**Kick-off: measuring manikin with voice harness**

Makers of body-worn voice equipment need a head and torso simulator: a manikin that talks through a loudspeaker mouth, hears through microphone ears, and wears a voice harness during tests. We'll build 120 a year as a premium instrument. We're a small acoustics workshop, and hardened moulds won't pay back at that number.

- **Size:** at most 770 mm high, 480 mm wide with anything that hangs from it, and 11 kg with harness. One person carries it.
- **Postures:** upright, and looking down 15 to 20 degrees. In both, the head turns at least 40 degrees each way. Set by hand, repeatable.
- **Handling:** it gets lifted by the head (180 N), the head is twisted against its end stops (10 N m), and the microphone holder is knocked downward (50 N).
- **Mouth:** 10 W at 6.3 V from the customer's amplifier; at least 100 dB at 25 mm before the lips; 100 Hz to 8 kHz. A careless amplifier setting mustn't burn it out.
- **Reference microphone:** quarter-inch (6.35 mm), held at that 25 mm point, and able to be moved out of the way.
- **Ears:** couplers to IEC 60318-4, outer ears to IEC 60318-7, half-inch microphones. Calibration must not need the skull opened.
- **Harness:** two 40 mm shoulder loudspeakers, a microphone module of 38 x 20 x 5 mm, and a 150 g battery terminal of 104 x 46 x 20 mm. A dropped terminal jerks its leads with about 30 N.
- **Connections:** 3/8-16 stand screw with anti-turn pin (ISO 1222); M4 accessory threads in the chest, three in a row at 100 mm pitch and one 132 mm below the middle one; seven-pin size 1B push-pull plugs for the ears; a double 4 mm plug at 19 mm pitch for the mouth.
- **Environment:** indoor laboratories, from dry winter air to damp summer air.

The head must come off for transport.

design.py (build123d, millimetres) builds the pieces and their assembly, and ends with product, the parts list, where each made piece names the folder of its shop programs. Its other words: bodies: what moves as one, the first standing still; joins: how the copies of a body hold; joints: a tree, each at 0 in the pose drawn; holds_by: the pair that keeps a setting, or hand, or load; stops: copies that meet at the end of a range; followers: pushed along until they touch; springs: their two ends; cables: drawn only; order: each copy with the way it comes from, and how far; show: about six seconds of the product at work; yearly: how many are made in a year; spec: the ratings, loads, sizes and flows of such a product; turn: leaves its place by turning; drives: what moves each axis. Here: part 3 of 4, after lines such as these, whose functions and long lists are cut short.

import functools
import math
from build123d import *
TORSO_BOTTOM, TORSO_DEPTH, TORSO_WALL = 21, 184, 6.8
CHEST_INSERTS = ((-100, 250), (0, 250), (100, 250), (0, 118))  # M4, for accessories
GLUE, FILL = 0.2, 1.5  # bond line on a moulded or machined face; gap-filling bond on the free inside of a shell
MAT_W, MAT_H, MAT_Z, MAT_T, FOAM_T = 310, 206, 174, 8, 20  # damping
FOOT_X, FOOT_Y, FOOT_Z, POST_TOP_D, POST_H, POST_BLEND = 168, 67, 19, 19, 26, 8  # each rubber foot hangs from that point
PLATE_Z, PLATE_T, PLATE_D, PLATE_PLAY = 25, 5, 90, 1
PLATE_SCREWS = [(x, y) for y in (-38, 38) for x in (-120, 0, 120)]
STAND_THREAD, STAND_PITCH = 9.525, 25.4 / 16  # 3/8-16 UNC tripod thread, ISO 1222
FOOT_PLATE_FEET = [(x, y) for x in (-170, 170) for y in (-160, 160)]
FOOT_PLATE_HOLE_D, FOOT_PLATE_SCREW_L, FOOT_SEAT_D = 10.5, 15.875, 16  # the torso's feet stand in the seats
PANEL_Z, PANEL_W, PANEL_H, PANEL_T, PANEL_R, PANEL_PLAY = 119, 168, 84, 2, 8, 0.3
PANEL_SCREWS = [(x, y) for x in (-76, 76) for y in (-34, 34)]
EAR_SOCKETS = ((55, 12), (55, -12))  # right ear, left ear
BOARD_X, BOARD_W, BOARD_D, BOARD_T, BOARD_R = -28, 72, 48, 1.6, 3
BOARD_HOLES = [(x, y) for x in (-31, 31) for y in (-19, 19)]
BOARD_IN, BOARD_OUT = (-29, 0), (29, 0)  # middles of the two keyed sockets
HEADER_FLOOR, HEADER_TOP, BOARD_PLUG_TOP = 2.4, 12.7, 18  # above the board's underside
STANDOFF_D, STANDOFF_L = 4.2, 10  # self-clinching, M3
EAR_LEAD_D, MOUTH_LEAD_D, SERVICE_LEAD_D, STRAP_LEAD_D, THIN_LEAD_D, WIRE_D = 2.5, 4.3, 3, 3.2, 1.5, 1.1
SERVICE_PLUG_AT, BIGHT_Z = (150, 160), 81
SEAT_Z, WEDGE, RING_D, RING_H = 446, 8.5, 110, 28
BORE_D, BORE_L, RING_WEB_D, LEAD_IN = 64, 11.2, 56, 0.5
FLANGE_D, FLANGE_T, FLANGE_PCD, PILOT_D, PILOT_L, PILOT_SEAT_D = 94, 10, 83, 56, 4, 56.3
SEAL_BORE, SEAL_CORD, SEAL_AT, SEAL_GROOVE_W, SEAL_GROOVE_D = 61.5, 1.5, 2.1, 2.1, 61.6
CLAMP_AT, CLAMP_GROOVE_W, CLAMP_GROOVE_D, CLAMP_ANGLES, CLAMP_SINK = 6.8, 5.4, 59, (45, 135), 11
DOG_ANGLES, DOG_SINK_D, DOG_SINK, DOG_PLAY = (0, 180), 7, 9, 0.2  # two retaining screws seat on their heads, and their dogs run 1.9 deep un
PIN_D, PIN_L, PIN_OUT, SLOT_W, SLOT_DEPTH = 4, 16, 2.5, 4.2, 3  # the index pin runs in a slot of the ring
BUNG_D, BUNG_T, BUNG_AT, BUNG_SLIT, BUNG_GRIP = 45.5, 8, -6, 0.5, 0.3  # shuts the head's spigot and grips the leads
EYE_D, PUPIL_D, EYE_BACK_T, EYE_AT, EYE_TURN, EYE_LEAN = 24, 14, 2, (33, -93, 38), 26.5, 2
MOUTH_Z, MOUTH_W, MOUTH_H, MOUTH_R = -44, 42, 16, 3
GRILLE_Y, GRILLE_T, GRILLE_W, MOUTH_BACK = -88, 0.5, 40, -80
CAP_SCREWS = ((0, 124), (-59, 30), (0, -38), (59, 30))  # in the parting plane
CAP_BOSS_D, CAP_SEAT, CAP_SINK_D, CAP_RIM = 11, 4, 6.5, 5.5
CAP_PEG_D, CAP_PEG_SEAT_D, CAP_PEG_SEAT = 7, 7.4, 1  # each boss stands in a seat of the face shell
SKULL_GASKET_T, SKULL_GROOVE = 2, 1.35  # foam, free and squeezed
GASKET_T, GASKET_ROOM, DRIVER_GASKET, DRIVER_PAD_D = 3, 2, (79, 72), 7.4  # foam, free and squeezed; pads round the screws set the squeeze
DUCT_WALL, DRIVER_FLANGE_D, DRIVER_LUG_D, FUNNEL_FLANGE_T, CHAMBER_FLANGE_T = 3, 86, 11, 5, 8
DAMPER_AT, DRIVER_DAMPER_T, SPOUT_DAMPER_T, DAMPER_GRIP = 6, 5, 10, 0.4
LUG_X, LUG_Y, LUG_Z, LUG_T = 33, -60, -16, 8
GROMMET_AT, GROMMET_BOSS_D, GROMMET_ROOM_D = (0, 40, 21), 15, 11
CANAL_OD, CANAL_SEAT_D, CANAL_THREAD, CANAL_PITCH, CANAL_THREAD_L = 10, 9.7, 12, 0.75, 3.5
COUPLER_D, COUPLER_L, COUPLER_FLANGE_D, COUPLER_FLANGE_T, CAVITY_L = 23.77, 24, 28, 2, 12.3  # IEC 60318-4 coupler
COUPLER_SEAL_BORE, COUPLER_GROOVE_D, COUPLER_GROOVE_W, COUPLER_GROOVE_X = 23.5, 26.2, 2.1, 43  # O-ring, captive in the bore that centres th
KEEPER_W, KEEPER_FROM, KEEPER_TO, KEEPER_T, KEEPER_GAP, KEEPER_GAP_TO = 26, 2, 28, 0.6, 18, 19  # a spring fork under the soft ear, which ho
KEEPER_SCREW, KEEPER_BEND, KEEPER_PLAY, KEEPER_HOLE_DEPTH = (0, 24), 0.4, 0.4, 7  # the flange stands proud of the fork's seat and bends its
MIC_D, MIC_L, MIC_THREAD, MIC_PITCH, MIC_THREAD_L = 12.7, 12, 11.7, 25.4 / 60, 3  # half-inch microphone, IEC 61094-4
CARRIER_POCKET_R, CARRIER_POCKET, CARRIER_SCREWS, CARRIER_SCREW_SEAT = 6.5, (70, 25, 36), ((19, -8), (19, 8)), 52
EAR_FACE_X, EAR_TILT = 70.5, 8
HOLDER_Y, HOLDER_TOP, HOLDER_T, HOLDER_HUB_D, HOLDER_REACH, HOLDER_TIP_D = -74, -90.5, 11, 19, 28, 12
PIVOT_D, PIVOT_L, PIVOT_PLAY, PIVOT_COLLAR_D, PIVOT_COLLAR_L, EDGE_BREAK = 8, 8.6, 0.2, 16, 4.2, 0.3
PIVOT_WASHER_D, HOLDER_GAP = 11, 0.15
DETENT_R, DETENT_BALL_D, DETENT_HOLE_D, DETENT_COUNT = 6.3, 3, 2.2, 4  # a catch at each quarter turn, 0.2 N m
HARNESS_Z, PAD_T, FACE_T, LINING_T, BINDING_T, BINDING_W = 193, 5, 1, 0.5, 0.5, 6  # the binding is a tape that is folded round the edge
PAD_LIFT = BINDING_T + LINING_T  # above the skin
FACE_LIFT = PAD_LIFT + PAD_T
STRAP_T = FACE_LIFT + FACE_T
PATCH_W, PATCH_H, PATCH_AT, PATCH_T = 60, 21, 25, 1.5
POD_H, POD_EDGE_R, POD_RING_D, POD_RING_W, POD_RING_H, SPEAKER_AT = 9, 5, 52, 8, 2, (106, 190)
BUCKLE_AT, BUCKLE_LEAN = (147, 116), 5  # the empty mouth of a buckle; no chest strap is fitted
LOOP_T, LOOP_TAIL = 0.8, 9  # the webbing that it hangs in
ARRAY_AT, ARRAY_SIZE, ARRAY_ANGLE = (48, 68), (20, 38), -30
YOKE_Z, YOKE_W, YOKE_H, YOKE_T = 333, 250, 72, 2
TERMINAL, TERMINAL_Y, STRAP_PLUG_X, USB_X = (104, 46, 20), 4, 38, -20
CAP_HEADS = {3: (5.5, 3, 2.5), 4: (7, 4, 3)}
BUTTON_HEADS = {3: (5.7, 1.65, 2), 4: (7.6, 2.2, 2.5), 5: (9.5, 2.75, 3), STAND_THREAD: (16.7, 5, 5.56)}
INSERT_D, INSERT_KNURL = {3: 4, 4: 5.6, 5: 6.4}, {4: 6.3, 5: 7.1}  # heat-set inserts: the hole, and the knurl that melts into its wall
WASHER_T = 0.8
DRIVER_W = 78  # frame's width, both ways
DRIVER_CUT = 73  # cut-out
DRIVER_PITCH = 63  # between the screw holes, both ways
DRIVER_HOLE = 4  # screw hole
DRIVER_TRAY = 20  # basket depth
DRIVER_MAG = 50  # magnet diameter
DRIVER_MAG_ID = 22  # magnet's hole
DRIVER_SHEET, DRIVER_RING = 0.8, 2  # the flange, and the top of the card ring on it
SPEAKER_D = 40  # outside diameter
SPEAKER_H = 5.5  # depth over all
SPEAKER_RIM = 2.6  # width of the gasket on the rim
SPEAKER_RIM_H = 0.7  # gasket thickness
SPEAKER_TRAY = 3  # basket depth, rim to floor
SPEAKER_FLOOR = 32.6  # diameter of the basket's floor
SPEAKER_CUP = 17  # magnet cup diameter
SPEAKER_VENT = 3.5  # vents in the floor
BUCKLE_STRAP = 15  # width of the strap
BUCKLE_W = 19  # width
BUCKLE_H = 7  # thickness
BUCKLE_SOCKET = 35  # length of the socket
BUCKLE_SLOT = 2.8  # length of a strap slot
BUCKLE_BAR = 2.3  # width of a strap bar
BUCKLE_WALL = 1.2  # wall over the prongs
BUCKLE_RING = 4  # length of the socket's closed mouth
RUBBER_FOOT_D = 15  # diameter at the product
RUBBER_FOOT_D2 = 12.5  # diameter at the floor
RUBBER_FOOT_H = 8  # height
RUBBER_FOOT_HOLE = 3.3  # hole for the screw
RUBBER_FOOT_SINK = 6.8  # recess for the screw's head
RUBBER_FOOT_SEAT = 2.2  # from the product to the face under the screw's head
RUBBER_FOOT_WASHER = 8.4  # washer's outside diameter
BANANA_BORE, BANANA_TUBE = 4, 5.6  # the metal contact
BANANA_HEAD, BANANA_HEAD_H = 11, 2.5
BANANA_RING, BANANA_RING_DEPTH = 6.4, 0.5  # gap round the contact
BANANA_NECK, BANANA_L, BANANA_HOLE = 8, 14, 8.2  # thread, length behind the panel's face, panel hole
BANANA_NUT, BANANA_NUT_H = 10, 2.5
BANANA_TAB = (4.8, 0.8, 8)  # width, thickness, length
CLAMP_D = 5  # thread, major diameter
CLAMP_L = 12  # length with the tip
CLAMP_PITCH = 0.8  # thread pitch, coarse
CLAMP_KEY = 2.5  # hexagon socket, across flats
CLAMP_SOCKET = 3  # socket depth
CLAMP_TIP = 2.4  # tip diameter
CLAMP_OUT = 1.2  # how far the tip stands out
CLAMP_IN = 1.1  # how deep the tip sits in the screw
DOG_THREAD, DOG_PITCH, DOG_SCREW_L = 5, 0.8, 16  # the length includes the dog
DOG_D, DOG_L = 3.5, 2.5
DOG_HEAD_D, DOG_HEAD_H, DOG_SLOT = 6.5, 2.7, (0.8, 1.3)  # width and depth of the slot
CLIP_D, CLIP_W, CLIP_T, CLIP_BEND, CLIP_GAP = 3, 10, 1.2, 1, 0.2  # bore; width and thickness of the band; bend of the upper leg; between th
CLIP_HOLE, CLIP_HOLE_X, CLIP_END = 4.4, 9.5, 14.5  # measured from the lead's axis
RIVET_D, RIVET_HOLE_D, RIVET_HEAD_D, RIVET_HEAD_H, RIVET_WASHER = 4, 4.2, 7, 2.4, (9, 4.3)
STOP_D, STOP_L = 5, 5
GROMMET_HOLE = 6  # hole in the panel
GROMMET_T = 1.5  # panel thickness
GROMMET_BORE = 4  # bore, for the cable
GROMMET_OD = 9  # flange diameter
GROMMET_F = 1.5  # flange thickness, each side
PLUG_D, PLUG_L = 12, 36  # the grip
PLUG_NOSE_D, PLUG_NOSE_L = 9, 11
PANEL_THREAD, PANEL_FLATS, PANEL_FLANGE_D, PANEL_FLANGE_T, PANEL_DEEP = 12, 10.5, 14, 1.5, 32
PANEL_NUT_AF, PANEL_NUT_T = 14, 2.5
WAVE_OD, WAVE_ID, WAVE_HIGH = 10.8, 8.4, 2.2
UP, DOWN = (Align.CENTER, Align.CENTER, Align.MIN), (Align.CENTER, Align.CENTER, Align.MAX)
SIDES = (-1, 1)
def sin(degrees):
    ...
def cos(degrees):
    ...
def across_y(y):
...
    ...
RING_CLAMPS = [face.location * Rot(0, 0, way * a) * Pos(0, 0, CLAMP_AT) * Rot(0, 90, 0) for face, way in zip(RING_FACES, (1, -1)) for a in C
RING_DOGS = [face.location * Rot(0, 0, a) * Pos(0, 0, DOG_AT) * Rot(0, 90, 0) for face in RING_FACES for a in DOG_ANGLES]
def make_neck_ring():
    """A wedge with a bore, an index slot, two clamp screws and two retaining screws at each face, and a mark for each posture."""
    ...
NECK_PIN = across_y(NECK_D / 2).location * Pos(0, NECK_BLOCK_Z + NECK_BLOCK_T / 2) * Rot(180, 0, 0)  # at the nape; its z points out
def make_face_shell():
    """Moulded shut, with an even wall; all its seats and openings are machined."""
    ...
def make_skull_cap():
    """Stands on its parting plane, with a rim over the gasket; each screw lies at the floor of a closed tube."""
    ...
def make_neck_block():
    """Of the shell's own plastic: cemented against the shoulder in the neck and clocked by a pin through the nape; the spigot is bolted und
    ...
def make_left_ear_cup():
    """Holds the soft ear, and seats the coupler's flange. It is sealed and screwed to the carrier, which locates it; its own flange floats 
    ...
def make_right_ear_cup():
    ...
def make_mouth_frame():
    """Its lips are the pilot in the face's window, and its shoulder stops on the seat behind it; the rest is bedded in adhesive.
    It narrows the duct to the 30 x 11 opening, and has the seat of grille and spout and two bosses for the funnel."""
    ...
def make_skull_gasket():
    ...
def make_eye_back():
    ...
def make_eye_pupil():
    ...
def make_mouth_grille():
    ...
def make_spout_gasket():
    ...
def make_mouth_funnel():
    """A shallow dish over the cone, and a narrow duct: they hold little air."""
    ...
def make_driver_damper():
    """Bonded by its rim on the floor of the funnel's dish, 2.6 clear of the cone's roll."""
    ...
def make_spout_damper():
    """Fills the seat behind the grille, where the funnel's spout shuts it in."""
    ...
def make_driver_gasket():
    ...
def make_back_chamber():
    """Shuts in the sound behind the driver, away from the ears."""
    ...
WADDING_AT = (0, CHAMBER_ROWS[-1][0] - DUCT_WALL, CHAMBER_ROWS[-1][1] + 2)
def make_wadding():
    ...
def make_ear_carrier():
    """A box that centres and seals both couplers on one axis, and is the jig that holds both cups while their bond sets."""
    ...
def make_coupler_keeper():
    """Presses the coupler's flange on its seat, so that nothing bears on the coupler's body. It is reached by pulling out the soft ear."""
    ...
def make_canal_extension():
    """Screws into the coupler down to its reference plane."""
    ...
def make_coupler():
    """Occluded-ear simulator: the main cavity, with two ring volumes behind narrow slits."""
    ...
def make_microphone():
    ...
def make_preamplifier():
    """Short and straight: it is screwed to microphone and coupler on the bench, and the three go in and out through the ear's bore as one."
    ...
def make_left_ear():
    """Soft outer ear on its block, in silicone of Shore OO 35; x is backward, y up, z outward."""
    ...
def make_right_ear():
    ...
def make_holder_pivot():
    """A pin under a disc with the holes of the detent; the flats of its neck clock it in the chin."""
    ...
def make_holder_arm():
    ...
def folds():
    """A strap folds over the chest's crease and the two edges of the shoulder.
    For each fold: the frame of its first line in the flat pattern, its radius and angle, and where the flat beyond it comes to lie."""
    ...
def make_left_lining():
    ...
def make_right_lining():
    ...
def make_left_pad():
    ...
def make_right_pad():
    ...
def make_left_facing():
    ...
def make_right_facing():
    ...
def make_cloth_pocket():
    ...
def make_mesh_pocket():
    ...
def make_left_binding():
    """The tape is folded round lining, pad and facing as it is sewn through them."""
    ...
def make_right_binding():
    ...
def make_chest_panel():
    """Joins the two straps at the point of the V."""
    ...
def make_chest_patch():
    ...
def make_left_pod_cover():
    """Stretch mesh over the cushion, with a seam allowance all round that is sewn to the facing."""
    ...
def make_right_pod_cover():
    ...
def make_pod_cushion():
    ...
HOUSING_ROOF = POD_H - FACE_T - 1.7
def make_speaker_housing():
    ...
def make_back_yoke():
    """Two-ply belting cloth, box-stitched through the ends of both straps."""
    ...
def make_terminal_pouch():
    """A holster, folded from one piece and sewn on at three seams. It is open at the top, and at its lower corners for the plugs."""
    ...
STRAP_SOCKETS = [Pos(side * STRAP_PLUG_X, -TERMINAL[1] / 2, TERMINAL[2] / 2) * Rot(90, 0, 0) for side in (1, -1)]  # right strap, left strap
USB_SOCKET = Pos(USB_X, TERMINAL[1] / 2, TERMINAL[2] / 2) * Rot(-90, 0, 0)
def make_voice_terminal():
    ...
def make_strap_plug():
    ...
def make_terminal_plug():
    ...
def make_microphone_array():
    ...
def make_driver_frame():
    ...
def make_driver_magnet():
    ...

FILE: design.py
def make_driver_cone():
    a, c, low, roll = DRIVER_CUT / 2 - 1.5, DRIVER_MAG_ID / 2 - 1.4, -DRIVER_TRAY + 2.5, 0.08 * DRIVER_W
    with BuildPart() as cone:
        with BuildSketch(Plane.XZ):  # edge, half-round roll, cone and dust cap: one curve drawn twice, 0.4 mm apart
            with BuildLine():
                for z in (0.8, 1.2):
                    Line((a + 1.5, z), (a - 0.5, z))
                    ThreePointArc((a - 0.5, z), (a - 0.5 - roll / 2, z + 0.35 * roll), (a - 0.5 - roll, z))
                    Line((a - 0.5 - roll, z), (c, low + z))
                    ThreePointArc((c, low + z), (c / 2, low + z + 0.26 * c), (0, low + z + 0.35 * c))
                Line((a + 1.5, 0.8), (a + 1.5, 1.2))
                Line((0, low + 0.35 * c + 0.8), (0, low + 0.35 * c + 1.2))
            make_face()
        revolve(axis=Axis.Z)
        with BuildSketch(Plane.XY.offset(0.8)):  # the card ring that holds the edge down
            Circle(DRIVER_W / 2 - 0.5)
            Circle(a + 0.5, mode=Mode.SUBTRACT)
            with GridLocations(DRIVER_PITCH, DRIVER_PITCH, 2, 2):
                Circle(DRIVER_HOLE, mode=Mode.SUBTRACT)
        extrude(amount=1.2)
    return cone.part


def make_driver_terminals():
    inner = DRIVER_MAG / 2 - 0.9
    long = min(DRIVER_CUT / 2 - 0.8, DRIVER_MAG / 2 + 8) - inner  # so that the tags pass the cut-out
    with BuildPart() as terminals:
        with Locations((0, -inner, -DRIVER_TRAY)):
            Box(10, 2.8, 1, align=(Align.CENTER, Align.MAX, Align.MAX))  # fibre board under the bowl's floor
        with Locations((-3, -inner, -DRIVER_TRAY - 1), (3, -inner, -DRIVER_TRAY - 1)):
            Box(2.4, long, 0.5, align=(Align.CENTER, Align.MAX, Align.MAX))
    return terminals.part


def make_speaker_basket():
    a, b, g = SPEAKER_D / 2 - SPEAKER_RIM - 0.8, SPEAKER_FLOOR / 2, -SPEAKER_RIM_H
    with BuildPart() as basket:
        with BuildSketch(Plane.XZ):  # 0.5 mm sheet, pressed to a tray with a flat rim
            with BuildLine():
                Polyline((0, -SPEAKER_TRAY), (b, -SPEAKER_TRAY), (a, g), (SPEAKER_D / 2, g), (SPEAKER_D / 2, g - 0.5), (a + 0.5, g - 0.5), (b + 0.4, -SPEAKER_TRAY - 0.5), (0, -SPEAKER_TRAY - 0.5), close=True)
            make_face()
        revolve(axis=Axis.Z)
        with PolarLocations((SPEAKER_CUP + SPEAKER_FLOOR) / 4, 6):
            Cylinder(SPEAKER_VENT / 2, 100, mode=Mode.SUBTRACT)
        with Locations((0, 0, -SPEAKER_H)):
            Cylinder(SPEAKER_CUP / 2, SPEAKER_H - SPEAKER_TRAY, align=(Align.CENTER, Align.CENTER, Align.MIN))  # the magnet in its cup
        fillet(basket.edges().group_by(Axis.Z)[0], 0.5)
    return basket.part


def make_speaker_cone():
    a, g, c = SPEAKER_D / 2 - SPEAKER_RIM, -SPEAKER_RIM_H, SPEAKER_CUP * 0.36
    roll, low = 0.07 * SPEAKER_D, -SPEAKER_TRAY + 0.6
    with BuildPart() as cone:
        with BuildSketch(Plane.XZ):  # rim, roll, cone and dome: one curve drawn twice, 0.25 mm apart
            with BuildLine():
                for up in (0, 0.25):
                    Line((a - 0.02, g + up), (a - 0.8, g + up))
                    ThreePointArc((a - 0.8, g + up), (a - 0.8 - roll / 2, g + up + 0.1 * roll), (a - 0.8 - roll, g + up))
                    Line((a - 0.8 - roll, g + up), (c, low + up))
                    ThreePointArc((c, low + up), (c / 2, low + up + 0.19 * c), (0, low + up + 0.25 * c))
                Line((a - 0.02, g), (a - 0.02, g + 0.25))
                Line((0, low + 0.25 * c), (0, low + 0.25 * c + 0.25))
            make_face()
        revolve(axis=Axis.Z)
    return cone.part


def make_speaker_gasket():
    with BuildPart() as gasket:
        Cylinder(SPEAKER_D / 2, SPEAKER_RIM_H, align=(Align.CENTER, Align.CENTER, Align.MAX))
        Cylinder(SPEAKER_D / 2 - SPEAKER_RIM, SPEAKER_RIM_H, align=(Align.CENTER, Align.CENTER, Align.MAX), mode=Mode.SUBTRACT)
    return gasket.part


def make_speaker_terminals():
    wide = (SPEAKER_FLOOR - SPEAKER_CUP) / 2 - 0.6
    with BuildPart() as terminals:
        with Locations((0, -(SPEAKER_FLOOR + SPEAKER_CUP) / 4, -SPEAKER_TRAY - 0.5)):
            Box(SPEAKER_CUP * 0.38, wide, 0.6, align=(Align.CENTER, Align.CENTER, Align.MAX))
        with Locations((-SPEAKER_CUP * 0.1, -(SPEAKER_FLOOR + SPEAKER_CUP) / 4, -SPEAKER_TRAY - 1.1), (SPEAKER_CUP * 0.1, -(SPEAKER_FLOOR + SPEAKER_CUP) / 4, -SPEAKER_TRAY - 1.1)):
            Cylinder(min(wide, SPEAKER_CUP * 0.2) * 0.4, 0.2, align=(Align.CENTER, Align.CENTER, Align.MAX))  # solder
    return terminals.part


def make_buckle_socket():
    deep = BUCKLE_SOCKET - 1.6 * BUCKLE_BAR - BUCKLE_SLOT  # the pocket for the prongs
    with BuildPart() as socket:
        with BuildSketch():
            with Locations((-BUCKLE_SOCKET / 2, 0)):
                RectangleRounded(BUCKLE_SOCKET, BUCKLE_W, 0.1 * BUCKLE_W)
            for side in (-1, 1):  # bays where fingers reach the prongs
                with Locations((-BUCKLE_RING - 0.45 * (deep - BUCKLE_RING), side * BUCKLE_W * 0.62)):
                    Ellipse(0.42 * (deep - BUCKLE_RING), 0.27 * BUCKLE_W, mode=Mode.SUBTRACT)
        extrude(amount=BUCKLE_H)
        with BuildSketch(Plane.XZ):  # side view: thinner towards the strap
            Polygon((0, 0), (0, BUCKLE_H), (-deep * 0.7, BUCKLE_H), (-BUCKLE_SOCKET, 0.72 * BUCKLE_H), (-BUCKLE_SOCKET, 0.28 * BUCKLE_H), (-deep * 0.7, 0), align=None)
        extrude(amount=BUCKLE_W, both=True, mode=Mode.INTERSECT)
        fillet(socket.faces().sort_by(Axis.Z)[-1].edges() + socket.faces().sort_by(Axis.Z)[0].edges(), 0.06 * BUCKLE_H)
        with Locations((-deep / 2, 0, BUCKLE_H / 2)):
            Box(deep, 0.84 * BUCKLE_W, BUCKLE_H - 2 * BUCKLE_WALL, mode=Mode.SUBTRACT)
        with Locations((-BUCKLE_RING - 0.43 * (deep - BUCKLE_RING), 0, BUCKLE_H / 2)):  # the windows at the sides
            Box(0.86 * (deep - BUCKLE_RING), BUCKLE_W + 1, BUCKLE_H - 2 * BUCKLE_WALL, mode=Mode.SUBTRACT)
        with Locations((-BUCKLE_SOCKET + BUCKLE_BAR + BUCKLE_SLOT / 2, 0)):
            Box(BUCKLE_SLOT, BUCKLE_STRAP + 1, 3 * BUCKLE_H, mode=Mode.SUBTRACT)
    return socket.part


def make_buckle_loop():
    """Webbing round the socket's bar; both ends are bar-tacked to the strap."""
    t, bar, low, high = LOOP_T, BUCKLE_BAR - BUCKLE_SOCKET, 2 * LOOP_T, BUCKLE_H - 2 * LOOP_T
    end, closed = -BUCKLE_SOCKET - LOOP_TAIL, -BUCKLE_SOCKET - LOOP_TAIL / 2
    with BuildPart() as webbing:
        with BuildSketch(Plane.XZ):
            Polygon((end, 0), (-BUCKLE_SOCKET - t, 0), (bar, t), (bar + t, t), (bar + t, high + t), (-BUCKLE_SOCKET - t / 2, high + t), (closed, low), (end, low), align=None)
            Polygon((closed + 1.5 * t, low), (bar, low), (bar, high), (-BUCKLE_SOCKET, high), align=None, mode=Mode.SUBTRACT)
        extrude(amount=BUCKLE_STRAP / 2, both=True)
    return webbing.part


def make_rubber_foot():
    with BuildPart() as foot:
        with Locations((0, 0, -RUBBER_FOOT_H / 2)):
            Cone(RUBBER_FOOT_D2 / 2, RUBBER_FOOT_D / 2, RUBBER_FOOT_H)
        fillet(foot.edges().group_by(Axis.Z)[0], 0.08 * RUBBER_FOOT_H + 0.3)
        with Locations((0, 0, -RUBBER_FOOT_H / 2)):
            Cylinder(RUBBER_FOOT_HOLE / 2, RUBBER_FOOT_H, mode=Mode.SUBTRACT)
        with Locations((0, 0, -(RUBBER_FOOT_H + RUBBER_FOOT_SEAT) / 2)):
            Cylinder(RUBBER_FOOT_SINK / 2, RUBBER_FOOT_H - RUBBER_FOOT_SEAT, mode=Mode.SUBTRACT)
        with Locations((0, 0, 0.5 - RUBBER_FOOT_SEAT)):
            Cylinder(RUBBER_FOOT_WASHER / 2, 1, mode=Mode.SUBTRACT)  # the washer, moulded in
    return foot.part


def make_foot_washer():
    with BuildPart() as washer:
        with Locations((0, 0, 0.5 - RUBBER_FOOT_SEAT)):
            Cylinder(RUBBER_FOOT_WASHER / 2, 1)
            Cylinder(RUBBER_FOOT_HOLE / 2, 1, mode=Mode.SUBTRACT)
    return washer.part


def make_standoff():
    return sleeve(STANDOFF_D, 3, STANDOFF_L, UP)


def make_clamp_screw():
    up = (Align.CENTER, Align.CENTER, Align.MIN)
    with BuildPart() as screw:
        with Locations((0, 0, CLAMP_OUT)):
            Cylinder(CLAMP_D / 2, CLAMP_L - CLAMP_OUT, align=up)
        chamfer(screw.edges().filter_by(GeomType.CIRCLE), 0.6 * CLAMP_PITCH)
        with Locations((0, 0, CLAMP_OUT)):
            Cylinder(CLAMP_TIP / 2, CLAMP_IN, align=up, mode=Mode.SUBTRACT)
        with BuildSketch(Plane.XY.offset(CLAMP_L)):
            RegularPolygon(CLAMP_KEY / 2, 6, major_radius=False)
        extrude(amount=-CLAMP_SOCKET, mode=Mode.SUBTRACT)
    return screw.part


def make_clamp_tip():
    with BuildPart() as tip:
        Cylinder(CLAMP_TIP / 2, CLAMP_OUT + CLAMP_IN, align=(Align.CENTER, Align.CENTER, Align.MIN))
        chamfer(tip.edges().sort_by(Axis.Z)[0], 0.08 * CLAMP_TIP)
    return tip.part


def make_retaining_screw():
    with BuildPart() as screw:
        Cylinder(DOG_THREAD / 2, DOG_SCREW_L - DOG_L, align=DOWN)
        chamfer(screw.edges().sort_by(Axis.Z)[0], 0.6 * DOG_PITCH)
        Cylinder(DOG_D / 2, DOG_SCREW_L, align=DOWN)
        Cylinder(DOG_HEAD_D / 2, DOG_HEAD_H, align=UP)
        fillet(screw.edges().sort_by(Axis.Z)[-1], LEAD_IN)
        with Locations((0, 0, DOG_HEAD_H)):
            Box(DOG_HEAD_D, *DOG_SLOT, align=DOWN, mode=Mode.SUBTRACT)
    return screw.part


def make_lead_clip():
    """Its lower leg lies on z = 0, and the lead runs along y."""
    loop_r, bend_r, upper = (CLIP_D + CLIP_T) / 2, CLIP_BEND + CLIP_T / 2, 1.5 * CLIP_T + CLIP_GAP
    fall = math.degrees(math.asin((CLIP_AXIS - upper - bend_r) / (loop_r + bend_r)))
    bend_x = (loop_r + bend_r) * cos(fall)
    with BuildPart() as clip:
        with BuildLine(Plane.XZ) as path:
            Line((CLIP_END, CLIP_T / 2), (0, CLIP_T / 2))
            CenterArc((0, CLIP_AXIS), loop_r, -90, -270 - fall)
            CenterArc((bend_x, upper + bend_r), bend_r, 180 - fall, 90 + fall)
            Line((bend_x, upper), (CLIP_END, upper))
        with BuildSketch(Plane((CLIP_END, 0, CLIP_T / 2), x_dir=(0, 1, 0), z_dir=(-1, 0, 0))):
            Rectangle(CLIP_W, CLIP_T)
        sweep(path=path.line)
        with Locations((CLIP_HOLE_X, 0)):
            Hole(CLIP_HOLE / 2)
        fillet(clip.edges().filter_by(Axis.Z).group_by(Axis.X)[-1], 0.4 * CLIP_W)
    return clip.part


def make_clip_rivet():
    """As set, with a head at each end."""
    r, head = RIVET_D / 2, RIVET_HEAD_D / 2
    dome = (head ** 2 + RIVET_HEAD_H ** 2) / (2 * RIVET_HEAD_H)
    with BuildPart() as rivet:
        with BuildSketch(Plane.XZ):
            with BuildLine():
                RadiusArc((0, RIVET_HEAD_H), (head, 0), dome)
                Polyline((head, 0), (r, 0), (r, -RIVET_GRIP), (head, -RIVET_GRIP))
                RadiusArc((head, -RIVET_GRIP), (0, -RIVET_GRIP - RIVET_HEAD_H), dome)
                Line((0, -RIVET_GRIP - RIVET_HEAD_H), (0, RIVET_HEAD_H))
            make_face()
        revolve(axis=Axis.Z)
    return rivet.part


def make_rivet_washer():
    return sleeve(*RIVET_WASHER, WASHER_T, UP)


def make_lead_stop():
    return sleeve(STOP_D, STRAP_LEAD_D, STOP_L, UP)


def make_chamber_grommet():
    with BuildPart() as grommet:
        with Locations((0, 0, GROMMET_F / 2), (0, 0, -GROMMET_T - GROMMET_F / 2)):
            Cylinder(GROMMET_OD / 2, GROMMET_F)
        fillet(grommet.edges(), 0.4 * GROMMET_F)
        Cylinder(GROMMET_HOLE / 2, GROMMET_T, align=DOWN)  # the groove that the panel sits in
        Hole(GROMMET_BORE / 2)
        fillet(grommet.edges().filter_by(GeomType.CIRCLE).filter_by(lambda e: abs(e.radius - GROMMET_BORE / 2) < 0.01), 0.2 * GROMMET_F)
    return grommet.part


def socket_screw(d, length, heads):
    head, high, key = heads[d]
    with BuildPart() as screw:
        Cylinder(d / 2, length, align=DOWN)
        chamfer(screw.edges().sort_by(Axis.Z)[0], 0.12 * d)
        Cylinder(head / 2, high, align=UP)
        fillet(screw.edges().sort_by(Axis.Z)[-1], 0.8 * high if heads is BUTTON_HEADS else 0.1 * d)
        with BuildSketch(Plane.XY.offset(high)):
            RegularPolygon(key / 2, 6, major_radius=False)
        extrude(amount=-0.55 * high, mode=Mode.SUBTRACT)
    return screw.part


def sleeve(outside, bore, length, align):
    with BuildPart() as ring:
        Cylinder(outside / 2, length, align=align)
        Hole(bore / 2)
    return ring.part


def make_cap_screw_m3x10():
    return socket_screw(3, 10, CAP_HEADS)


def make_cap_screw_m3x12():
    return socket_screw(3, 12, CAP_HEADS)


def make_cap_screw_m3x16():
    return socket_screw(3, 16, CAP_HEADS)


def make_cap_screw_m4x12():
    return socket_screw(4, 12, CAP_HEADS)


def make_cap_screw_m4x16():
    return socket_screw(4, 16, CAP_HEADS)


def make_button_screw_m3x6():
    return socket_screw(3, 6, BUTTON_HEADS)


def make_pivot_screw():
    return socket_screw(3, 20, BUTTON_HEADS)


def make_button_screw_m4x10():
    return socket_screw(4, 10, BUTTON_HEADS)


def make_button_screw_m5x12():
    return socket_screw(5, 12, BUTTON_HEADS)


def make_foot_plate_screw():
    return socket_screw(STAND_THREAD, FOOT_PLATE_SCREW_L, BUTTON_HEADS)


def make_short_insert_m3():
    return sleeve(4, 3, 4, DOWN)


def make_insert_m3():
    return sleeve(4, 3, 6, DOWN)


def heat_set_insert(d, length):
    return sleeve(INSERT_D[d] + 0.06, d, length, DOWN)


def make_short_insert_m4():
    return heat_set_insert(4, 6)


def make_insert_m4():
    return heat_set_insert(4, 8)


def make_insert_m5():
    return heat_set_insert(5, 9.5)


def make_pivot_washer():
    return sleeve(PIVOT_WASHER_D, 3.7, WASHER_T, UP)


def make_wave_spring():
    return sleeve(WAVE_OD, WAVE_ID, WAVE_HIGH, UP)


def make_detent_ball():
    with BuildPart() as ball:
        Sphere(DETENT_BALL_D / 2)
    return ball.part


def make_index_pin():
    with BuildPart() as pin:
        Cylinder(PIN_D / 2, PIN_L, align=UP)
        chamfer(pin.edges().filter_by(GeomType.CIRCLE), 0.4)
        Hole(PIN_D / 2 - 0.8)
        Box(PIN_D, 0.4, PIN_L, align=(Align.MIN, Align.CENTER, Align.MIN), mode=Mode.SUBTRACT)  # the slot
    return pin.part


def make_neck_seal():
    with BuildPart() as seal:
        Torus((SEAL_BORE + SEAL_CORD) / 2, SEAL_CORD / 2)
    return seal.part


def make_coupler_seal():
    with BuildPart() as seal:
        Torus((COUPLER_SEAL_BORE + SEAL_CORD) / 2, SEAL_CORD / 2)
    return seal.part


def make_ear_plug():
    """Seven-pin push-pull plug of size 1B, with its key; the lead enters at the origin."""
    with BuildPart() as plug:
        Cone(3, 5, 10, align=UP)
        with Locations((0, 0, PLUG_L)):
            Cylinder(PLUG_D / 2, PLUG_L - 10, align=DOWN)
            Cylinder(PLUG_NOSE_D / 2, PLUG_NOSE_L, align=UP)
        with Locations((0, PLUG_NOSE_D / 2, PLUG_L)):
            Box(1.5, 1.4, 4, align=UP)
        with Locations((0, 0, PLUG_L + PLUG_NOSE_L)):
            Cylinder(7.4 / 2, 8, align=DOWN, mode=Mode.SUBTRACT)
    return plug.part


def make_ear_socket():
    """Takes a plug from each side; the panel's face is at 0."""
    with BuildPart() as socket:
        Cylinder(PANEL_FLANGE_D / 2, PANEL_FLANGE_T, align=UP)
        extrude(panel_hole(), amount=-PANEL_DEEP)
        with Locations(Pos(0, 0, PANEL_FLANGE_T), Pos(0, 0, -PANEL_DEEP) * Rot(0, 180, 0)):
            Hole(PLUG_NOSE_D / 2, PLUG_NOSE_L + 0.5)
            with Locations((0, PLUG_NOSE_D / 2)):
                Box(1.6, 1.6, 4.5, align=DOWN, mode=Mode.SUBTRACT)  # keyway
    return socket.part

def make_ear_socket_nut():
    with BuildPart() as nut:
        with BuildSketch():
            RegularPolygon(PANEL_NUT_AF / 2, 6, major_radius=False)
            Circle(PANEL_THREAD / 2, mode=Mode.SUBTRACT)
        extrude(amount=-PANEL_NUT_T)
    return nut.part


def make_board_plug():
    """Two-pole crimp housing of 3.96 mm pitch."""
    with BuildPart() as plug:
        with BuildSketch():
            add(header_pocket())
            offset(amount=0.02, kind=Kind.INTERSECTION)
        extrude(amount=BOARD_PLUG_TOP - HEADER_FLOOR)
        with GridLocations(0, 3.96, 1, 2):
            Box(1.2, 1.2, 9, align=UP, mode=Mode.SUBTRACT)
    return plug.part


def make_mouth_socket():
    """The panel's face is at 0."""
    with BuildPart() as body:
        Cylinder(BANANA_HEAD / 2, BANANA_HEAD_H, align=UP)
        chamfer(body.edges().group_by(Axis.Z)[-1], 0.5)
        Cylinder(BANANA_NECK / 2, BANANA_L, align=DOWN)
        with Locations((0, 0, BANANA_HEAD_H)):
            CounterBoreHole(BANANA_TUBE / 2, BANANA_RING / 2, BANANA_RING_DEPTH)
    return body.part


def make_mouth_socket_contact():
    with BuildPart() as contact:
        with Locations((0, 0, BANANA_HEAD_H)):
            Cylinder(BANANA_TUBE / 2, BANANA_L + BANANA_HEAD_H, align=DOWN)
            Hole(BANANA_BORE / 2 + 0.03, BANANA_L + BANANA_HEAD_H - 2)
        with Locations((0, 0, -BANANA_L)):
            Box(*BANANA_TAB, align=DOWN)
        with Locations(Location((0, 0, -BANANA_L - 0.6 * BANANA_TAB[2]), (90, 0, 0))):
            Cylinder(0.8, 3, mode=Mode.SUBTRACT)  # wire eye
    return contact.part


def make_mouth_socket_nut():
    with BuildPart() as nut:
        with BuildSketch(Plane.XY.offset(-PANEL_T)):
            RegularPolygon(BANANA_NUT / 2, 6, major_radius=False, rotation=30)
            Circle(BANANA_NECK / 2 + 0.02, mode=Mode.SUBTRACT)
        extrude(amount=-BANANA_NUT_H)
    return nut.part


def make_service_plug():
    """USB type A; the lead enters at the origin."""
    with BuildPart() as plug:
        Box(8, 16, 22, align=UP)
        fillet(plug.edges(), 2)
        Box(4.5, 12, 34, align=UP)
    return plug.part


# ======== Places
FLIP = Rot(180, 0, 0)
SPIGOTS = (SEAT, Pos(0, 0, RING_TOP) * FLIP)  # on the torso, under the head
BLOCK = SEAT * Pos(0, 0, -FLANGE_T)
PANEL_FACE = PANEL.location * Pos(0, 0, PANEL_T)
SOCKETS = [PANEL_FACE * Pos(p) for p in EAR_SOCKETS]
INNER_PLUGS = [socket * Pos(0, 0, -PANEL_DEEP - PLUG_L) for socket in SOCKETS]
BANANAS = [PANEL_FACE * Pos(p) for p in MOUTH_SOCKETS]
BOARD = PANEL_FACE * Pos(BOARD_X, 0, -STANDOFF_L) * Rot(0, 180, 0)
BOARD_PLUGS = [BOARD * Pos(p) for p in (BOARD_IN, BOARD_OUT)]
CLAMPS = [Pos(0, 0, SEAT_Z) * place * Pos(0, 0, CLAMP_GROOVE_D / 2) for place in RING_CLAMPS]
DOGS = [Pos(0, 0, SEAT_Z) * place * Pos(0, 0, RING_D / 2 - DOG_SINK) for place in RING_DOGS]
LINING = [across_y(-SKIN_Y).location * Pos(0, MAT_Z, -TORSO_WALL) * Rot(0, 180, 0)]
LINING.append(Rot(0, 0, 180) * LINING[0])
MOUTH = HEAD * across_y(GRILLE_Y).location * Pos(0, MOUTH_Z)
MOUTH_UNIT = HEAD * DRIVER.location
LUGS = [HEAD * across_y(LUG_Y).location * Pos(side * LUG_X, LUG_Z) * FLIP for side in SIDES]
CAP = [HEAD * SPLIT.location * Pos(p) for p in CAP_SCREWS]
KEEPERS = [HEAD * Plane((side * KEEPER_SEAT_X, 0, 0), x_dir=(0, side, 0), z_dir=(side, 0, 0)).location for side in SIDES]
EYES = [HEAD * eye_place(side) for side in SIDES]
PIVOT = HEAD * Pos(0, HOLDER_Y, PIVOT_TOP)
HOLDER = HEAD * Pos(0, HOLDER_Y, HOLDER_TOP)
PIVOT_END = PIVOT * Pos(0, 0, -PIVOT_COLLAR_L - PIVOT_L) * FLIP
RIGHT_EAR = Plane((-EAR_FACE_X, 0, 0), x_dir=(0, -1, 0), z_dir=(-cos(EAR_TILT), 0, -sin(EAR_TILT)))
UPPER_CHEST = CHEST * folds()[0][3]
PODS = [UPPER_CHEST * Pos(side * SPEAKER_AT[0], SPEAKER_AT[1], STRAP_T) for side in SIDES]
SPEAKERS = [pod * Pos(0, 0, HOUSING_ROOF - 0.5) for pod in PODS]
BUCKLES = [UPPER_CHEST * Pos(side * BUCKLE_AT[0], BUCKLE_AT[1], STRAP_T + BINDING_T) * Rot(0, 0, side * BUCKLE_LEAN - 90) for side in SIDES]
YOKE = BACK * Pos(0, 0, STRAP_T + BINDING_T)
CLIPS = [YOKE * place for place in YOKE_CLIPS]
CLIPPED_LEADS = [clip * Pos(0, 0, CLIP_AXIS) * Rot(90 * side, 0, 0) for clip, side in zip(CLIPS, (1, -1))]  # z points up the lead
POUCH = YOKE * Pos(0, TERMINAL_Y, YOKE_T)
SERVICE_PLUG = Pos(*SERVICE_PLUG_AT, FOOT_PLATE_TOP + 4) * Rot(0, -90, 0)  # it lies on the foot plate


def ears(x):
    return [HEAD * ear_axis(side, x).location for side in SIDES]


if __name__ == "__main__":
    lap_strip, base_rail, post_a, post_b = make_lap_strip(), make_base_rail(), make_foot_post_a(), make_foot_post_b()
    foot, foot_washer = make_rubber_foot(), make_foot_washer()
    spigot, pin, seal, clamp_screw, clamp_tip = make_neck_spigot(), make_index_pin(), make_neck_seal(), make_clamp_screw(), make_clamp_tip()
    insert_m3, insert_m4, insert_m5, short_insert, short_insert_m4 = make_insert_m3(), make_insert_m4(), make_insert_m5(), make_short_insert_m3(), make_short_insert_m4()
    cap_m3x10, cap_m3x12, cap_m3x16, cap_m4x12 = make_cap_screw_m3x10(), make_cap_screw_m3x12(), make_cap_screw_m3x16(), make_cap_screw_m4x12()
    button_m3x6, button_m4x10, button_m5x12 = make_button_screw_m3x6(), make_button_screw_m4x10(), make_button_screw_m5x12()
    standoff, retaining_screw, keeper, ball = make_standoff(), make_retaining_screw(), make_coupler_keeper(), make_detent_ball()
    lead_clip, clip_rivet, rivet_washer, lead_stop = make_lead_clip(), make_clip_rivet(), make_rivet_washer(), make_lead_stop()
    ear_plug, ear_socket, socket_nut, board_plug = make_ear_plug(), make_ear_socket(), make_ear_socket_nut(), make_board_plug()
    banana, banana_contact, banana_nut = make_mouth_socket(), make_mouth_socket_contact(), make_mouth_socket_nut()
    cap_m4x16, driver_gasket = make_cap_screw_m4x16(), make_driver_gasket()
    coupler, coupler_seal, microphone, preamplifier, canal = make_coupler(), make_coupler_seal(), make_microphone(), make_preamplifier(), make_canal_extension()
    eye_back, eye_pupil = make_eye_back(), make_eye_pupil()
    cushion, housing, strap_plug = make_pod_cushion(), make_speaker_housing(), make_strap_plug()
    buckle_socket, buckle_loop = make_buckle_socket(), make_buckle_loop()
    basket, cone, rim, tags = make_speaker_basket(), make_speaker_cone(), make_speaker_gasket(), make_speaker_terminals()
    turns = [Rot(0, 0, 180), Location()]
    soles = [Pos(x, y, FOOT_Z) for x, y in FEET]
    plate_soles = [Pos(x, y, FOOT_PLATE_BOTTOM) for x, y in FOOT_PLATE_FEET]
    assembly = Compound(children=[
        Location() * make_front_shell(),  # Front shell-1
        Location() * make_rear_shell(),  # Rear shell-1
        *[turn * Pos(LAP_ORIGIN) * lap_strip for turn in turns],  # Lap strip
        *[turn * Pos(0, 0, PLATE_TOP) * base_rail for turn in turns],  # Base rail
        BLOCK * make_shoulder_block(),  # Shoulder block-1
        LINING[0] * make_damping_mat(),  # Damping mat-1
        LINING[0] * Pos(0, 0, MAT_T) * make_damping_foam(),  # Damping foam-1
        LINING[1] * make_rear_damping_mat(),  # Rear damping mat-1
        LINING[1] * Pos(0, 0, MAT_T) * make_rear_damping_foam(),  # Rear damping foam-1
        *[across_y(-SKIN_Y).location * Pos(p) * short_insert_m4 for p in CHEST_INSERTS],  # Short insert M4
        *[PANEL.location * Pos(p) * short_insert_m4 for p in PANEL_SCREWS],  # Short insert M4
        *[turn * Pos(FOOT_X, FOOT_Y, FOOT_Z) * post_a for turn in turns],  # Foot post A
        *[turn * Pos(-FOOT_X, FOOT_Y, FOOT_Z) * post_b for turn in turns],  # Foot post B
        *[sole * FLIP * short_insert for sole in soles],  # Short insert M3
        *[sole * foot for sole in soles],  # Rubber foot
        *[sole * foot_washer for sole in soles],  # Foot washer
        *[sole * Pos(0, 0, -RUBBER_FOOT_SEAT) * FLIP * button_m3x6 for sole in soles],  # Button screw M3x6
        Pos(0, 0, PLATE_Z) * make_base_plate(),  # Base plate-1
        *[Pos(x, y, PLATE_TOP) * FLIP * insert_m5 for x, y in PLATE_SCREWS],  # Insert M5
        *[Pos(x, y, PLATE_Z) * FLIP * button_m5x12 for x, y in PLATE_SCREWS],  # Button screw M5x12
        Pos(0, 0, PLATE_Z) * make_stand_socket(),  # Stand socket-1
        PANEL.location * make_connector_panel(),  # Connector panel-1
        *[PANEL_FACE * Pos(p) * button_m4x10 for p in PANEL_SCREWS],  # Button screw M4x10
        *[PANEL_FACE * Pos(p) * FLIP * standoff for p in STANDOFFS],  # Standoff
        BOARD * make_protection_board(),  # Protection board-1
        *[BOARD * Pos(*p, BOARD_T) * button_m3x6 for p in BOARD_HOLES],  # Button screw M3x6
        *[place * Pos(0, 0, HEADER_FLOOR) * board_plug for place in BOARD_PLUGS],  # Board plug
        *[place * ear_socket for place in SOCKETS],  # Ear socket
        *[place * Pos(0, 0, -PANEL_T) * socket_nut for place in SOCKETS],  # Ear socket nut
        *[place * ear_plug for place in INNER_PLUGS],  # Ear plug
        BANANAS[0] * banana,  # Black mouth socket-1
        BANANAS[1] * banana,  # Red mouth socket-1
        *[place * banana_contact for place in BANANAS],  # Mouth socket contact
        *[place * banana_nut for place in BANANAS],  # Mouth socket nut
        SERVICE_PLUG * make_service_plug(),  # Service plug-1
        *[place * spigot for place in SPIGOTS],  # Neck spigot
        *[place * Pos(*PIN_AT, PIN_OUT - PIN_L) * pin for place in SPIGOTS],  # Index pin
        HEAD * NECK_PIN * Pos(0, 0, -PIN_L - GLUE) * pin,  # Index pin-3
        *[place * Pos(0, 0, SEAL_AT) * seal for place in SPIGOTS],  # Neck seal
        *[place * Pos(*p, -FLANGE_T) * insert_m4 for place in SPIGOTS for p in FLANGE_SCREWS],  # Insert M4
        *[place * Pos(*p, -FLANGE_SINK) * cap_m4x12 for place in SPIGOTS for p in FLANGE_SCREWS],  # Cap screw M4x12
        *[Pos(x, y, PLATE_TOP) * cap_m4x12 for x, y in SOCKET_SCREWS],  # Cap screw M4x12
        *[place * insert_m4 for place in LUGS],  # Insert M4
        SPIGOTS[1] * Pos(0, 0, BUNG_AT) * make_neck_bung(),  # Neck bung-1
        Pos(0, 0, SEAT_Z) * make_neck_ring(),  # Neck ring-1
        *[place * clamp_screw for place in CLAMPS],  # Clamp screw
        *[place * clamp_tip for place in CLAMPS],  # Clamp tip
        *[place * retaining_screw for place in DOGS],  # Retaining screw
        HEAD * make_face_shell(),  # Face shell-1
        HEAD * Pos(0, 0, NECK_BLOCK_Z) * make_neck_block(),  # Neck block-1
        HEAD * make_mouth_frame(),  # Mouth frame-1
        HEAD * make_left_ear_cup(),  # Left ear cup-1
        HEAD * make_right_ear_cup(),  # Right ear cup-1
        HEAD * SPLIT.location * make_skull_cap(),  # Skull cap-1
        HEAD * SPLIT.offset(-SKULL_GROOVE).location * make_skull_gasket(),  # Skull gasket-1
        *[place * Pos(0, 0, -CAP_PEG_SEAT) * short_insert for place in CAP],  # Short insert M3
        *[place * Pos(0, 0, CAP_SEAT) * cap_m3x10 for place in CAP],  # Cap screw M3x10
        *[place * eye_back for place in EYES],  # Eye back
        *[place * Pos(0, (PUPIL_D - EYE_D) / 2 + 1, EYE_BACK_T) * eye_pupil for place in EYES],  # Eye pupil
        MOUTH * Pos(0, 0, -GRILLE_T) * make_mouth_grille(),  # Mouth grille-1
        MOUTH * Pos(0, 0, GRILLE_Y - SPOUT_Y) * make_spout_gasket(),  # Spout gasket-1
        MOUTH * Pos(0, 0, -GRILLE_T - SPOUT_DAMPER_T) * make_spout_damper(),  # Spout damper-1
        HEAD * make_mouth_funnel(),  # Mouth funnel-1
        MOUTH_UNIT * Pos(0, 0, DAMPER_AT) * make_driver_damper(),  # Driver damper-1
        *[place * Pos(0, 0, LUG_T) * cap_m4x16 for place in LUGS],  # Cap screw M4x16
        *[MOUTH_UNIT * Pos(0, 0, z) * driver_gasket for z in (DRIVER_RING, -GASKET_T)],  # Driver gasket
        MOUTH_UNIT * make_driver_frame(),  # Driver frame-1
        MOUTH_UNIT * make_driver_magnet(),  # Driver magnet-1
        MOUTH_UNIT * make_driver_cone(),  # Driver cone-1
        MOUTH_UNIT * make_driver_terminals(),  # Driver terminals-1
        HEAD * make_back_chamber(),  # Back chamber-1
        HEAD * Pos(GROMMET_AT) * FLIP * make_chamber_grommet(),  # Chamber grommet-1
        HEAD * across_y(WADDING_AT[1]).location * Pos(0, WADDING_AT[2]) * make_wadding(),  # Wadding-1
        *[MOUTH_UNIT * Pos(p) * insert_m3 for p in DRIVER_SCREWS],  # Insert M3
        *[MOUTH_UNIT * Pos(*p, FUNNEL_FACE + FUNNEL_FLANGE_T) * cap_m3x16 for p in DRIVER_SCREWS],  # Cap screw M3x16
        HEAD * make_ear_carrier(),  # Ear carrier-1
        *[place * Pos(p) * cap_m3x12 for place in ears(CARRIER_SCREW_SEAT) for p in CARRIER_SCREWS],  # Cap screw M3x12
        *[place * coupler_seal for place in ears(COUPLER_GROOVE_X)],  # Coupler seal
        *[place * coupler for place in ears(COUPLER_X)],  # Coupler
        *[place * microphone for place in ears(MIC_X)],  # Microphone
        *[place * preamplifier for place in ears(MIC_X - MIC_L)],  # Preamplifier
        *[place * canal for place in ears(REFERENCE_X)],  # Canal extension
        *[place * keeper for place in KEEPERS],  # Coupler keeper
        *[place * Pos(*KEEPER_SCREW, KEEPER_T) * button_m3x6 for place in KEEPERS],  # Button screw M3x6
        HEAD * EAR.location * make_left_ear(),  # Left ear-1
        HEAD * RIGHT_EAR.location * make_right_ear(),  # Right ear-1
        PIVOT * FLIP * short_insert,  # Short insert M3
        *[place * Pos(KEEPER_SCREW) * short_insert for place in KEEPERS],  # Short insert M3
        PIVOT * Pos(0, 0, -PIVOT_COLLAR_L) * make_holder_pivot(),  # Holder pivot-1
        PIVOT_END * FLIP * make_wave_spring(),  # Wave spring-1
        *[HOLDER * Pos(*p, BALL_Z) * ball for p in DETENTS],  # Detent ball
        HOLDER * make_holder_arm(),  # Holder arm-1
        PIVOT_END * make_pivot_washer(),  # Pivot washer-1
        PIVOT_END * Pos(0, 0, WASHER_T) * make_pivot_screw(),  # Pivot screw-1
        CHEST * make_left_lining(),  # Left lining-1
        CHEST * make_right_lining(),  # Right lining-1
        CHEST * make_left_pad(),  # Left pad-1
        CHEST * make_right_pad(),  # Right pad-1
        CHEST * make_left_binding(),  # Left binding-1
        CHEST * make_right_binding(),  # Right binding-1
        CHEST * make_left_facing(),  # Left facing-1
        CHEST * make_right_facing(),  # Right facing-1
        CHEST * make_cloth_pocket(),  # Cloth pocket-1
        CHEST * make_mesh_pocket(),  # Mesh pocket-1
        CHEST * Pos(-ARRAY_AT[0], ARRAY_AT[1], PAD_LIFT) * Rot(0, 0, -ARRAY_ANGLE) * make_microphone_array(),  # Microphone array-1
        CHEST * Pos(0, 0, FACE_LIFT) * make_chest_panel(),  # Chest panel-1
        CHEST * Pos(0, PATCH_AT, STRAP_T) * make_chest_patch(),  # Chest patch-1
        PODS[0] * Pos(0, 0, POD_H - FACE_T) * Rot(0, 180, 0) * cushion,  # Pod cushion-1
        PODS[1] * cushion,  # Pod cushion-2
        *[place * buckle_socket for place in BUCKLES],  # Buckle socket
        *[place * buckle_loop for place in BUCKLES],  # Buckle loop
        PODS[0] * make_right_pod_cover(),  # Right pod cover-1
        PODS[1] * make_left_pod_cover(),  # Left pod cover-1
        *[place * housing for place in PODS],  # Speaker housing
        *[place * basket for place in SPEAKERS],  # Speaker basket
        *[place * cone for place in SPEAKERS],  # Speaker cone
        *[place * rim for place in SPEAKERS],  # Speaker rim
        *[place * tags for place in SPEAKERS],  # Speaker terminals
        YOKE * make_back_yoke(),  # Back yoke-1
        *[place * lead_clip for place in CLIPS],  # Lead clip
        *[place * Pos(CLIP_HOLE_X, 0, CLIP_LEGS) * clip_rivet for place in CLIPS],  # Clip rivet
        *[place * Pos(CLIP_HOLE_X, 0, -YOKE_T - WASHER_T) * rivet_washer for place in CLIPS],  # Rivet washer
        *[place * Pos(0, 0, CLIP_W / 2) * lead_stop for place in CLIPPED_LEADS],  # Lead stop
        POUCH * make_voice_terminal(),  # Voice terminal-1
        POUCH * make_terminal_pouch(),  # Terminal pouch-1
        *[POUCH * place * strap_plug for place in STRAP_SOCKETS],  # Strap plug
        POUCH * USB_SOCKET * make_terminal_plug(),  # Terminal plug-1
        Pos(0, 0, FOOT_PLATE_TOP) * make_foot_plate(),  # Foot plate-1
        Pos(0, 0, FOOT_PLATE_BOTTOM) * FLIP * make_foot_plate_screw(),  # Foot plate screw-1
        *[sole * foot for sole in plate_soles],  # Rubber foot
        *[sole * foot_washer for sole in plate_soles],  # Foot washer
        *[sole * Pos(0, 0, -RUBBER_FOOT_SEAT) * FLIP * button_m3x6 for sole in plate_soles],  # Button screw M3x6
    ])


# ======== Product
GREY, TEAL, BLACK = "#b3b6ac paint", "#3d8796 fabric", "#1b1c1e fabric"
UNIT_DRIVER = "full-range loudspeaker 78 x 78 x 34, 4 ohm, 10 W"
UNIT_SPEAKER = "small loudspeaker 40 x 5.5, 8 ohm, 1 W"
UNIT_CLAMP = "set screw with brass tip M5 x 12, socket 2.5"
UNIT_FOOT = "rubber foot 15 x 8, screw hole M3, 5 kg"
UNIT_SOCKET = "push-pull panel feed-through socket, size 1B, 7 pins, keyed, with nut"
UNIT_BANANA = "4 mm socket, hole 8.2 mm, 24 A, 60 V"
UNIT_EYE = "self-adhesive wiggle eye 24 mm"


def made(name, material, finish, **more):
    return {name: {"folder": name.lower().replace(" ", "_"), "material": material, "finish": finish, **more}}


def bought(name, what, material=None, finish=None, grams=None, **more):
    return {name: {"bought": what, **({"material": material, "finish": finish, "grams": grams} if material else {}), **more}}


def thread(male, d, pitch, start, end):
    return {"male": male, "d": d, "pitch": pitch, "from": [0, 0, start], "to": [0, 0, end]}


def brass_insert(name, d, pitch, length, grams):
    return bought(name, f"heat-set insert M{d} x {length}, knurl {INSERT_KNURL[d]}, for a {INSERT_D[d]} hole", "brass", "brass", grams, threads=[thread(False, d, pitch, 0, -length)])


def copies(name, first, last=None):
    return [f"{name}-{k}" for k in range(first, (last or first) + 1)]


def one(*names):
    return [f"{name}-1" for name in names]


def way(place, x=0, y=0, z=1):
    """A direction of that frame, in the product."""
    return list((place * Pos(x, y, z)).position - place.position)


def put(what, direction=None, travel=30):
    return {"put": what, **({"from": list(direction), "travel": travel} if direction else {})}


PIECES = {
    **made("Front shell", "ABS", GREY), **made("Rear shell", "ABS", GREY),
    **made("Lap strip", "ABS", "white plastic"), **made("Base rail", "PA12", "grey plastic"), **made("Shoulder block", "PA12", "white plastic"),
    **made("Foot post A", "PA12", GREY), **made("Foot post B", "PA12", GREY),
    **made("Damping mat", "rubber EPDM", "black rubber"), **made("Damping foam", "foam", "dark grey foam"),
    **made("Rear damping mat", "rubber EPDM", "black rubber"), **made("Rear damping foam", "foam", "dark grey foam"),
    **made("Base plate", "aluminium 6061-T6", "anodised aluminium"), **made("Stand socket", "free-cutting steel 11SMnPb30", "#2c2a2b zinc steel"),
    **made("Foot plate", "aluminium 6061-T6", "#2c2a2b anodised aluminium"),
    **made("Protection board", "FR4", "green"), **made("Connector panel", "aluminium 5052-H32", "#2c2a2b anodised aluminium"),
    **made("Neck spigot", "aluminium 6061-T6", "grey anodised aluminium"), **made("Neck ring", "aluminium 6061-T6", "#2c2a2b anodised aluminium"),
    **made("Face shell", "PVC", GREY), **made("Skull cap", "PA12", GREY),
    **made("Neck block", "PVC", "grey plastic"), **made("Left ear cup", "PA12", GREY), **made("Right ear cup", "PA12", GREY),
    **made("Mouth frame", "PA12", "#2a2826 plastic"), **made("Skull gasket", "foam", "black foam"),
    **made("Mouth grille", "brass C260", "brass"), **made("Spout gasket", "foam", "black foam"),
    **made("Mouth funnel", "PA12", "black plastic"), **made("Back chamber", "PA12", "white plastic"),
    **made("Driver damper", "foam", "black open-cell foam"), **made("Spout damper", "foam", "black open-cell foam"),
    **made("Driver gasket", "foam", "black foam"), **made("Neck bung", "rubber EPDM", "black rubber"),
    **made("Ear carrier", "aluminium 6061-T6", "grey anodised aluminium"), **made("Coupler keeper", "stainless spring steel 301", "stainless steel", flexible=True),
    **made("Canal extension", "stainless steel 303", "stainless steel", threads=[thread(True, CANAL_THREAD, CANAL_PITCH, 0, CANAL_THREAD_L)]),
    **made("Left ear", "silicone", "#bdbfb4 silicone"), **made("Right ear", "silicone", "#bdbfb4 silicone"),  # Shore OO 35
    **made("Holder pivot", "aluminium 6061-T6", "#2c2a2b anodised aluminium"), **made("Holder arm", "PA12", "#3a3a3a plastic"),
    **made("Left pad", "foam", "#1b1c1e foam"), **made("Right pad", "foam", "#1b1c1e foam"),
    **made("Left lining", "fabric", BLACK), **made("Right lining", "fabric", BLACK),
    **made("Left facing", "fabric", TEAL), **made("Right facing", "fabric", TEAL),
    **made("Cloth pocket", "fabric", TEAL), **made("Mesh pocket", "fabric", "#26262a fabric"),
    **made("Chest panel", "fabric", TEAL), **made("Chest patch", "rubber EPDM", "black rubber"), **made("Pod cushion", "foam", "#1b1c1e foam"),
    **made("Left pod cover", "fabric", "#47464a fabric"), **made("Right pod cover", "fabric", "#47464a fabric"),
    **made("Speaker housing", "PA12", "black plastic"), **made("Back yoke", "fabric", BLACK), **made("Terminal pouch", "fabric", BLACK),
    **bought("Left binding", "binding tape 20 mm, polyester, 1.3 m for the left strap", "fabric", BLACK, 6),
    **bought("Right binding", "binding tape 20 mm, polyester, 1.3 m for the right strap", "fabric", BLACK, 6),
    **bought("Driver frame", UNIT_DRIVER, "zinc steel", "zinc steel", 112), **bought("Driver magnet", UNIT_DRIVER, "hard ferrite", "black ferrite", 62),
    **bought("Driver cone", UNIT_DRIVER, "paper", "black paper", 3, flexible=True), **bought("Driver terminals", UNIT_DRIVER, "tinned brass on fibre board", "tin", 0.5),
    **bought("Wadding", "polyester wadding", "felt", "white felt", 4),
    **bought("Coupler", "occluded-ear coupler IEC 60318-4", "stainless steel", "stainless steel", 60,
             threads=[thread(False, CANAL_THREAD, CANAL_PITCH, 0, -CANAL_THREAD_L), thread(False, MIC_D, MIC_PITCH, MIC_X - COUPLER_X, -COUPLER_L)]),
    **bought("Microphone", "half-inch condenser microphone cartridge, 12 mV/Pa, 200 V polarisation", "stainless steel", "stainless steel", 8,
             threads=[thread(True, MIC_D, MIC_PITCH, 0, -6), thread(False, MIC_THREAD, MIC_PITCH, -MIC_L, MIC_THREAD_L - MIC_L)]),
    **bought("Preamplifier", "short half-inch microphone preamplifier, 28 V 1 mA", "stainless steel", "stainless steel", 14,
             threads=[thread(True, MIC_THREAD, MIC_PITCH, 0, MIC_THREAD_L)]),
    **bought("Eye back", UNIT_EYE, "PVC", "white plastic", 0.7), **bought("Eye pupil", UNIT_EYE, "PVC", "#3a3a40 plastic", 0.1),
    **bought("Clamp screw", UNIT_CLAMP, "steel, 45H", "black steel", 1.2, threads=[thread(True, CLAMP_D, CLAMP_PITCH, CLAMP_OUT, CLAMP_L)]),
    **bought("Clamp tip", UNIT_CLAMP, "brass", "brass", 0.1),
    **bought("Foot plate screw", "button head socket screw 3/8-16 UNC x 5/8, A2", "stainless steel", "stainless steel", 15,
             threads=[thread(True, STAND_THREAD, STAND_PITCH, 0, -FOOT_PLATE_SCREW_L)]),
    **bought("Retaining screw", "slotted pan head screw with small head and full dog point DIN 922 M5 x 16, A2", "stainless steel", "black steel", 2.4,
             threads=[thread(True, DOG_THREAD, DOG_PITCH, 0, DOG_L - DOG_SCREW_L)]),
    **bought("Rubber foot", UNIT_FOOT, "rubber", "black rubber", 1.2), **bought("Foot washer", UNIT_FOOT, "zinc steel", "zinc steel", 0.4),
    **bought("Chamber grommet", "rubber grommet for a 6 mm hole, 6 x 4, 1.5 mm panel", "rubber", "black rubber", 0.23),
    **bought("Index pin", "slotted spring pin ISO 8752 4 x 16, heavy duty", "spring steel", "black steel", 1),
    **bought("Board plug", "crimp housing, 2 poles, 3.96 mm pitch, keyed, 10 A", "pa6", "white plastic", 0.6),
    **bought("Ear socket", UNIT_SOCKET, "brass", "chrome", 16, threads=[thread(True, PANEL_THREAD, 1, -1, -9)]),
    **bought("Ear socket nut", UNIT_SOCKET, "brass", "chrome", 1.2, threads=[thread(False, PANEL_THREAD, 1, 0, -PANEL_NUT_T)]),
    **bought("Ear plug", "push-pull plug, size 1B, 7 pins, keyed", "brass", "chrome", 20),
    **bought("Black mouth socket", UNIT_BANANA, "pa6", "black", 0.61, threads=[thread(True, BANANA_NECK, 0.75, 0, -BANANA_L)]),
    **bought("Red mouth socket", UNIT_BANANA, "pa6", "red", 0.61, threads=[thread(True, BANANA_NECK, 0.75, 0, -BANANA_L)]),
    **bought("Mouth socket contact", UNIT_BANANA, "brass, nickel-plated", "nickel", 2.17),
    **bought("Mouth socket nut", UNIT_BANANA, "brass, nickel-plated", "nickel", 0.77, threads=[thread(False, BANANA_NECK, 0.75, -PANEL_T, -PANEL_T - BANANA_NUT_H)]),
    **bought("Strap plug", "latching plug, 8 poles, keyed, moulded on its lead", "PVC", "black plastic", 3),
    **bought("Lead clip", "nylon P-clip 3 mm, 10 wide, M4, black", "pa6", "black plastic", 0.5, flexible=True),
    **bought("Lead stop", "crimp sleeve 5 x 5 for a 3.2 mm cable, holds 80 N", "brass", "nickel", 0.5),

    **bought("Terminal plug", "USB-C plug, moulded on its lead", "PVC", "black plastic", 3),
    **bought("Service plug", "USB-A plug, moulded on its lead", "PVC", "black plastic", 6),
    **bought("Speaker basket", UNIT_SPEAKER, "zinc steel", "zinc steel", 10.3), **bought("Speaker cone", UNIT_SPEAKER, "paper or polyester film", "black", 0.3, flexible=True),
    **bought("Speaker rim", UNIT_SPEAKER, "grey board", "grey", 0.2), **bought("Speaker terminals", UNIT_SPEAKER, "epoxy board with solder pads", "green", 0.1),
    **bought("Buckle socket", "socket half of a side-release buckle, 15 mm, acetal", "pom", "#55555a plastic", 2),
    **bought("Buckle loop", "polyester webbing 15 x 0.8, cut to 35", "fabric", "#47464a fabric", 0.3),
    **bought("Microphone array", "beamforming microphone module, 3.3 V 10 mA", "ABS", "black plastic", 6),
    **bought("Voice terminal", "mobile voice terminal with its own protected battery and amplifier", "ABS", "black plastic", 150),
    **bought("Pivot washer", "large or penny washer ISO7093 M3.5, 11 x 0.8, zinc steel", "zinc steel", "zinc steel", 0.5),
    **bought("Wave spring", "crest-to-crest wave spring with shim ends, for an 8 mm shaft, 30 N at 2.2 mm, free 4.4 mm", "spring steel", "bright steel", 0.3, flexible=True),
    **bought("Detent ball", "BALL 3"), **bought("Standoff", "STANDOFF M3x10"), **bought("Neck seal", "ORING 61.5x1.5"), **bought("Coupler seal", "ORING 23.5x1.5"),
    **bought("Clip rivet", f"RIVET {RIVET_D}x{RIVET_GRIP:g}"), **bought("Rivet washer", "ISO7089 M4"), **bought("Cap screw M4x16", "ISO4762 M4x16"),
    **bought("Short insert M3", "INSERT M3x4"), **bought("Insert M3", "INSERT M3x6"),
    **brass_insert("Short insert M4", 4, 0.7, 6, 0.65), **brass_insert("Insert M4", 4, 0.7, 8, 0.85), **brass_insert("Insert M5", 5, 0.8, 9.5, 1.05),
    **bought("Cap screw M3x10", "ISO4762 M3x10"), **bought("Cap screw M3x12", "ISO4762 M3x12"),
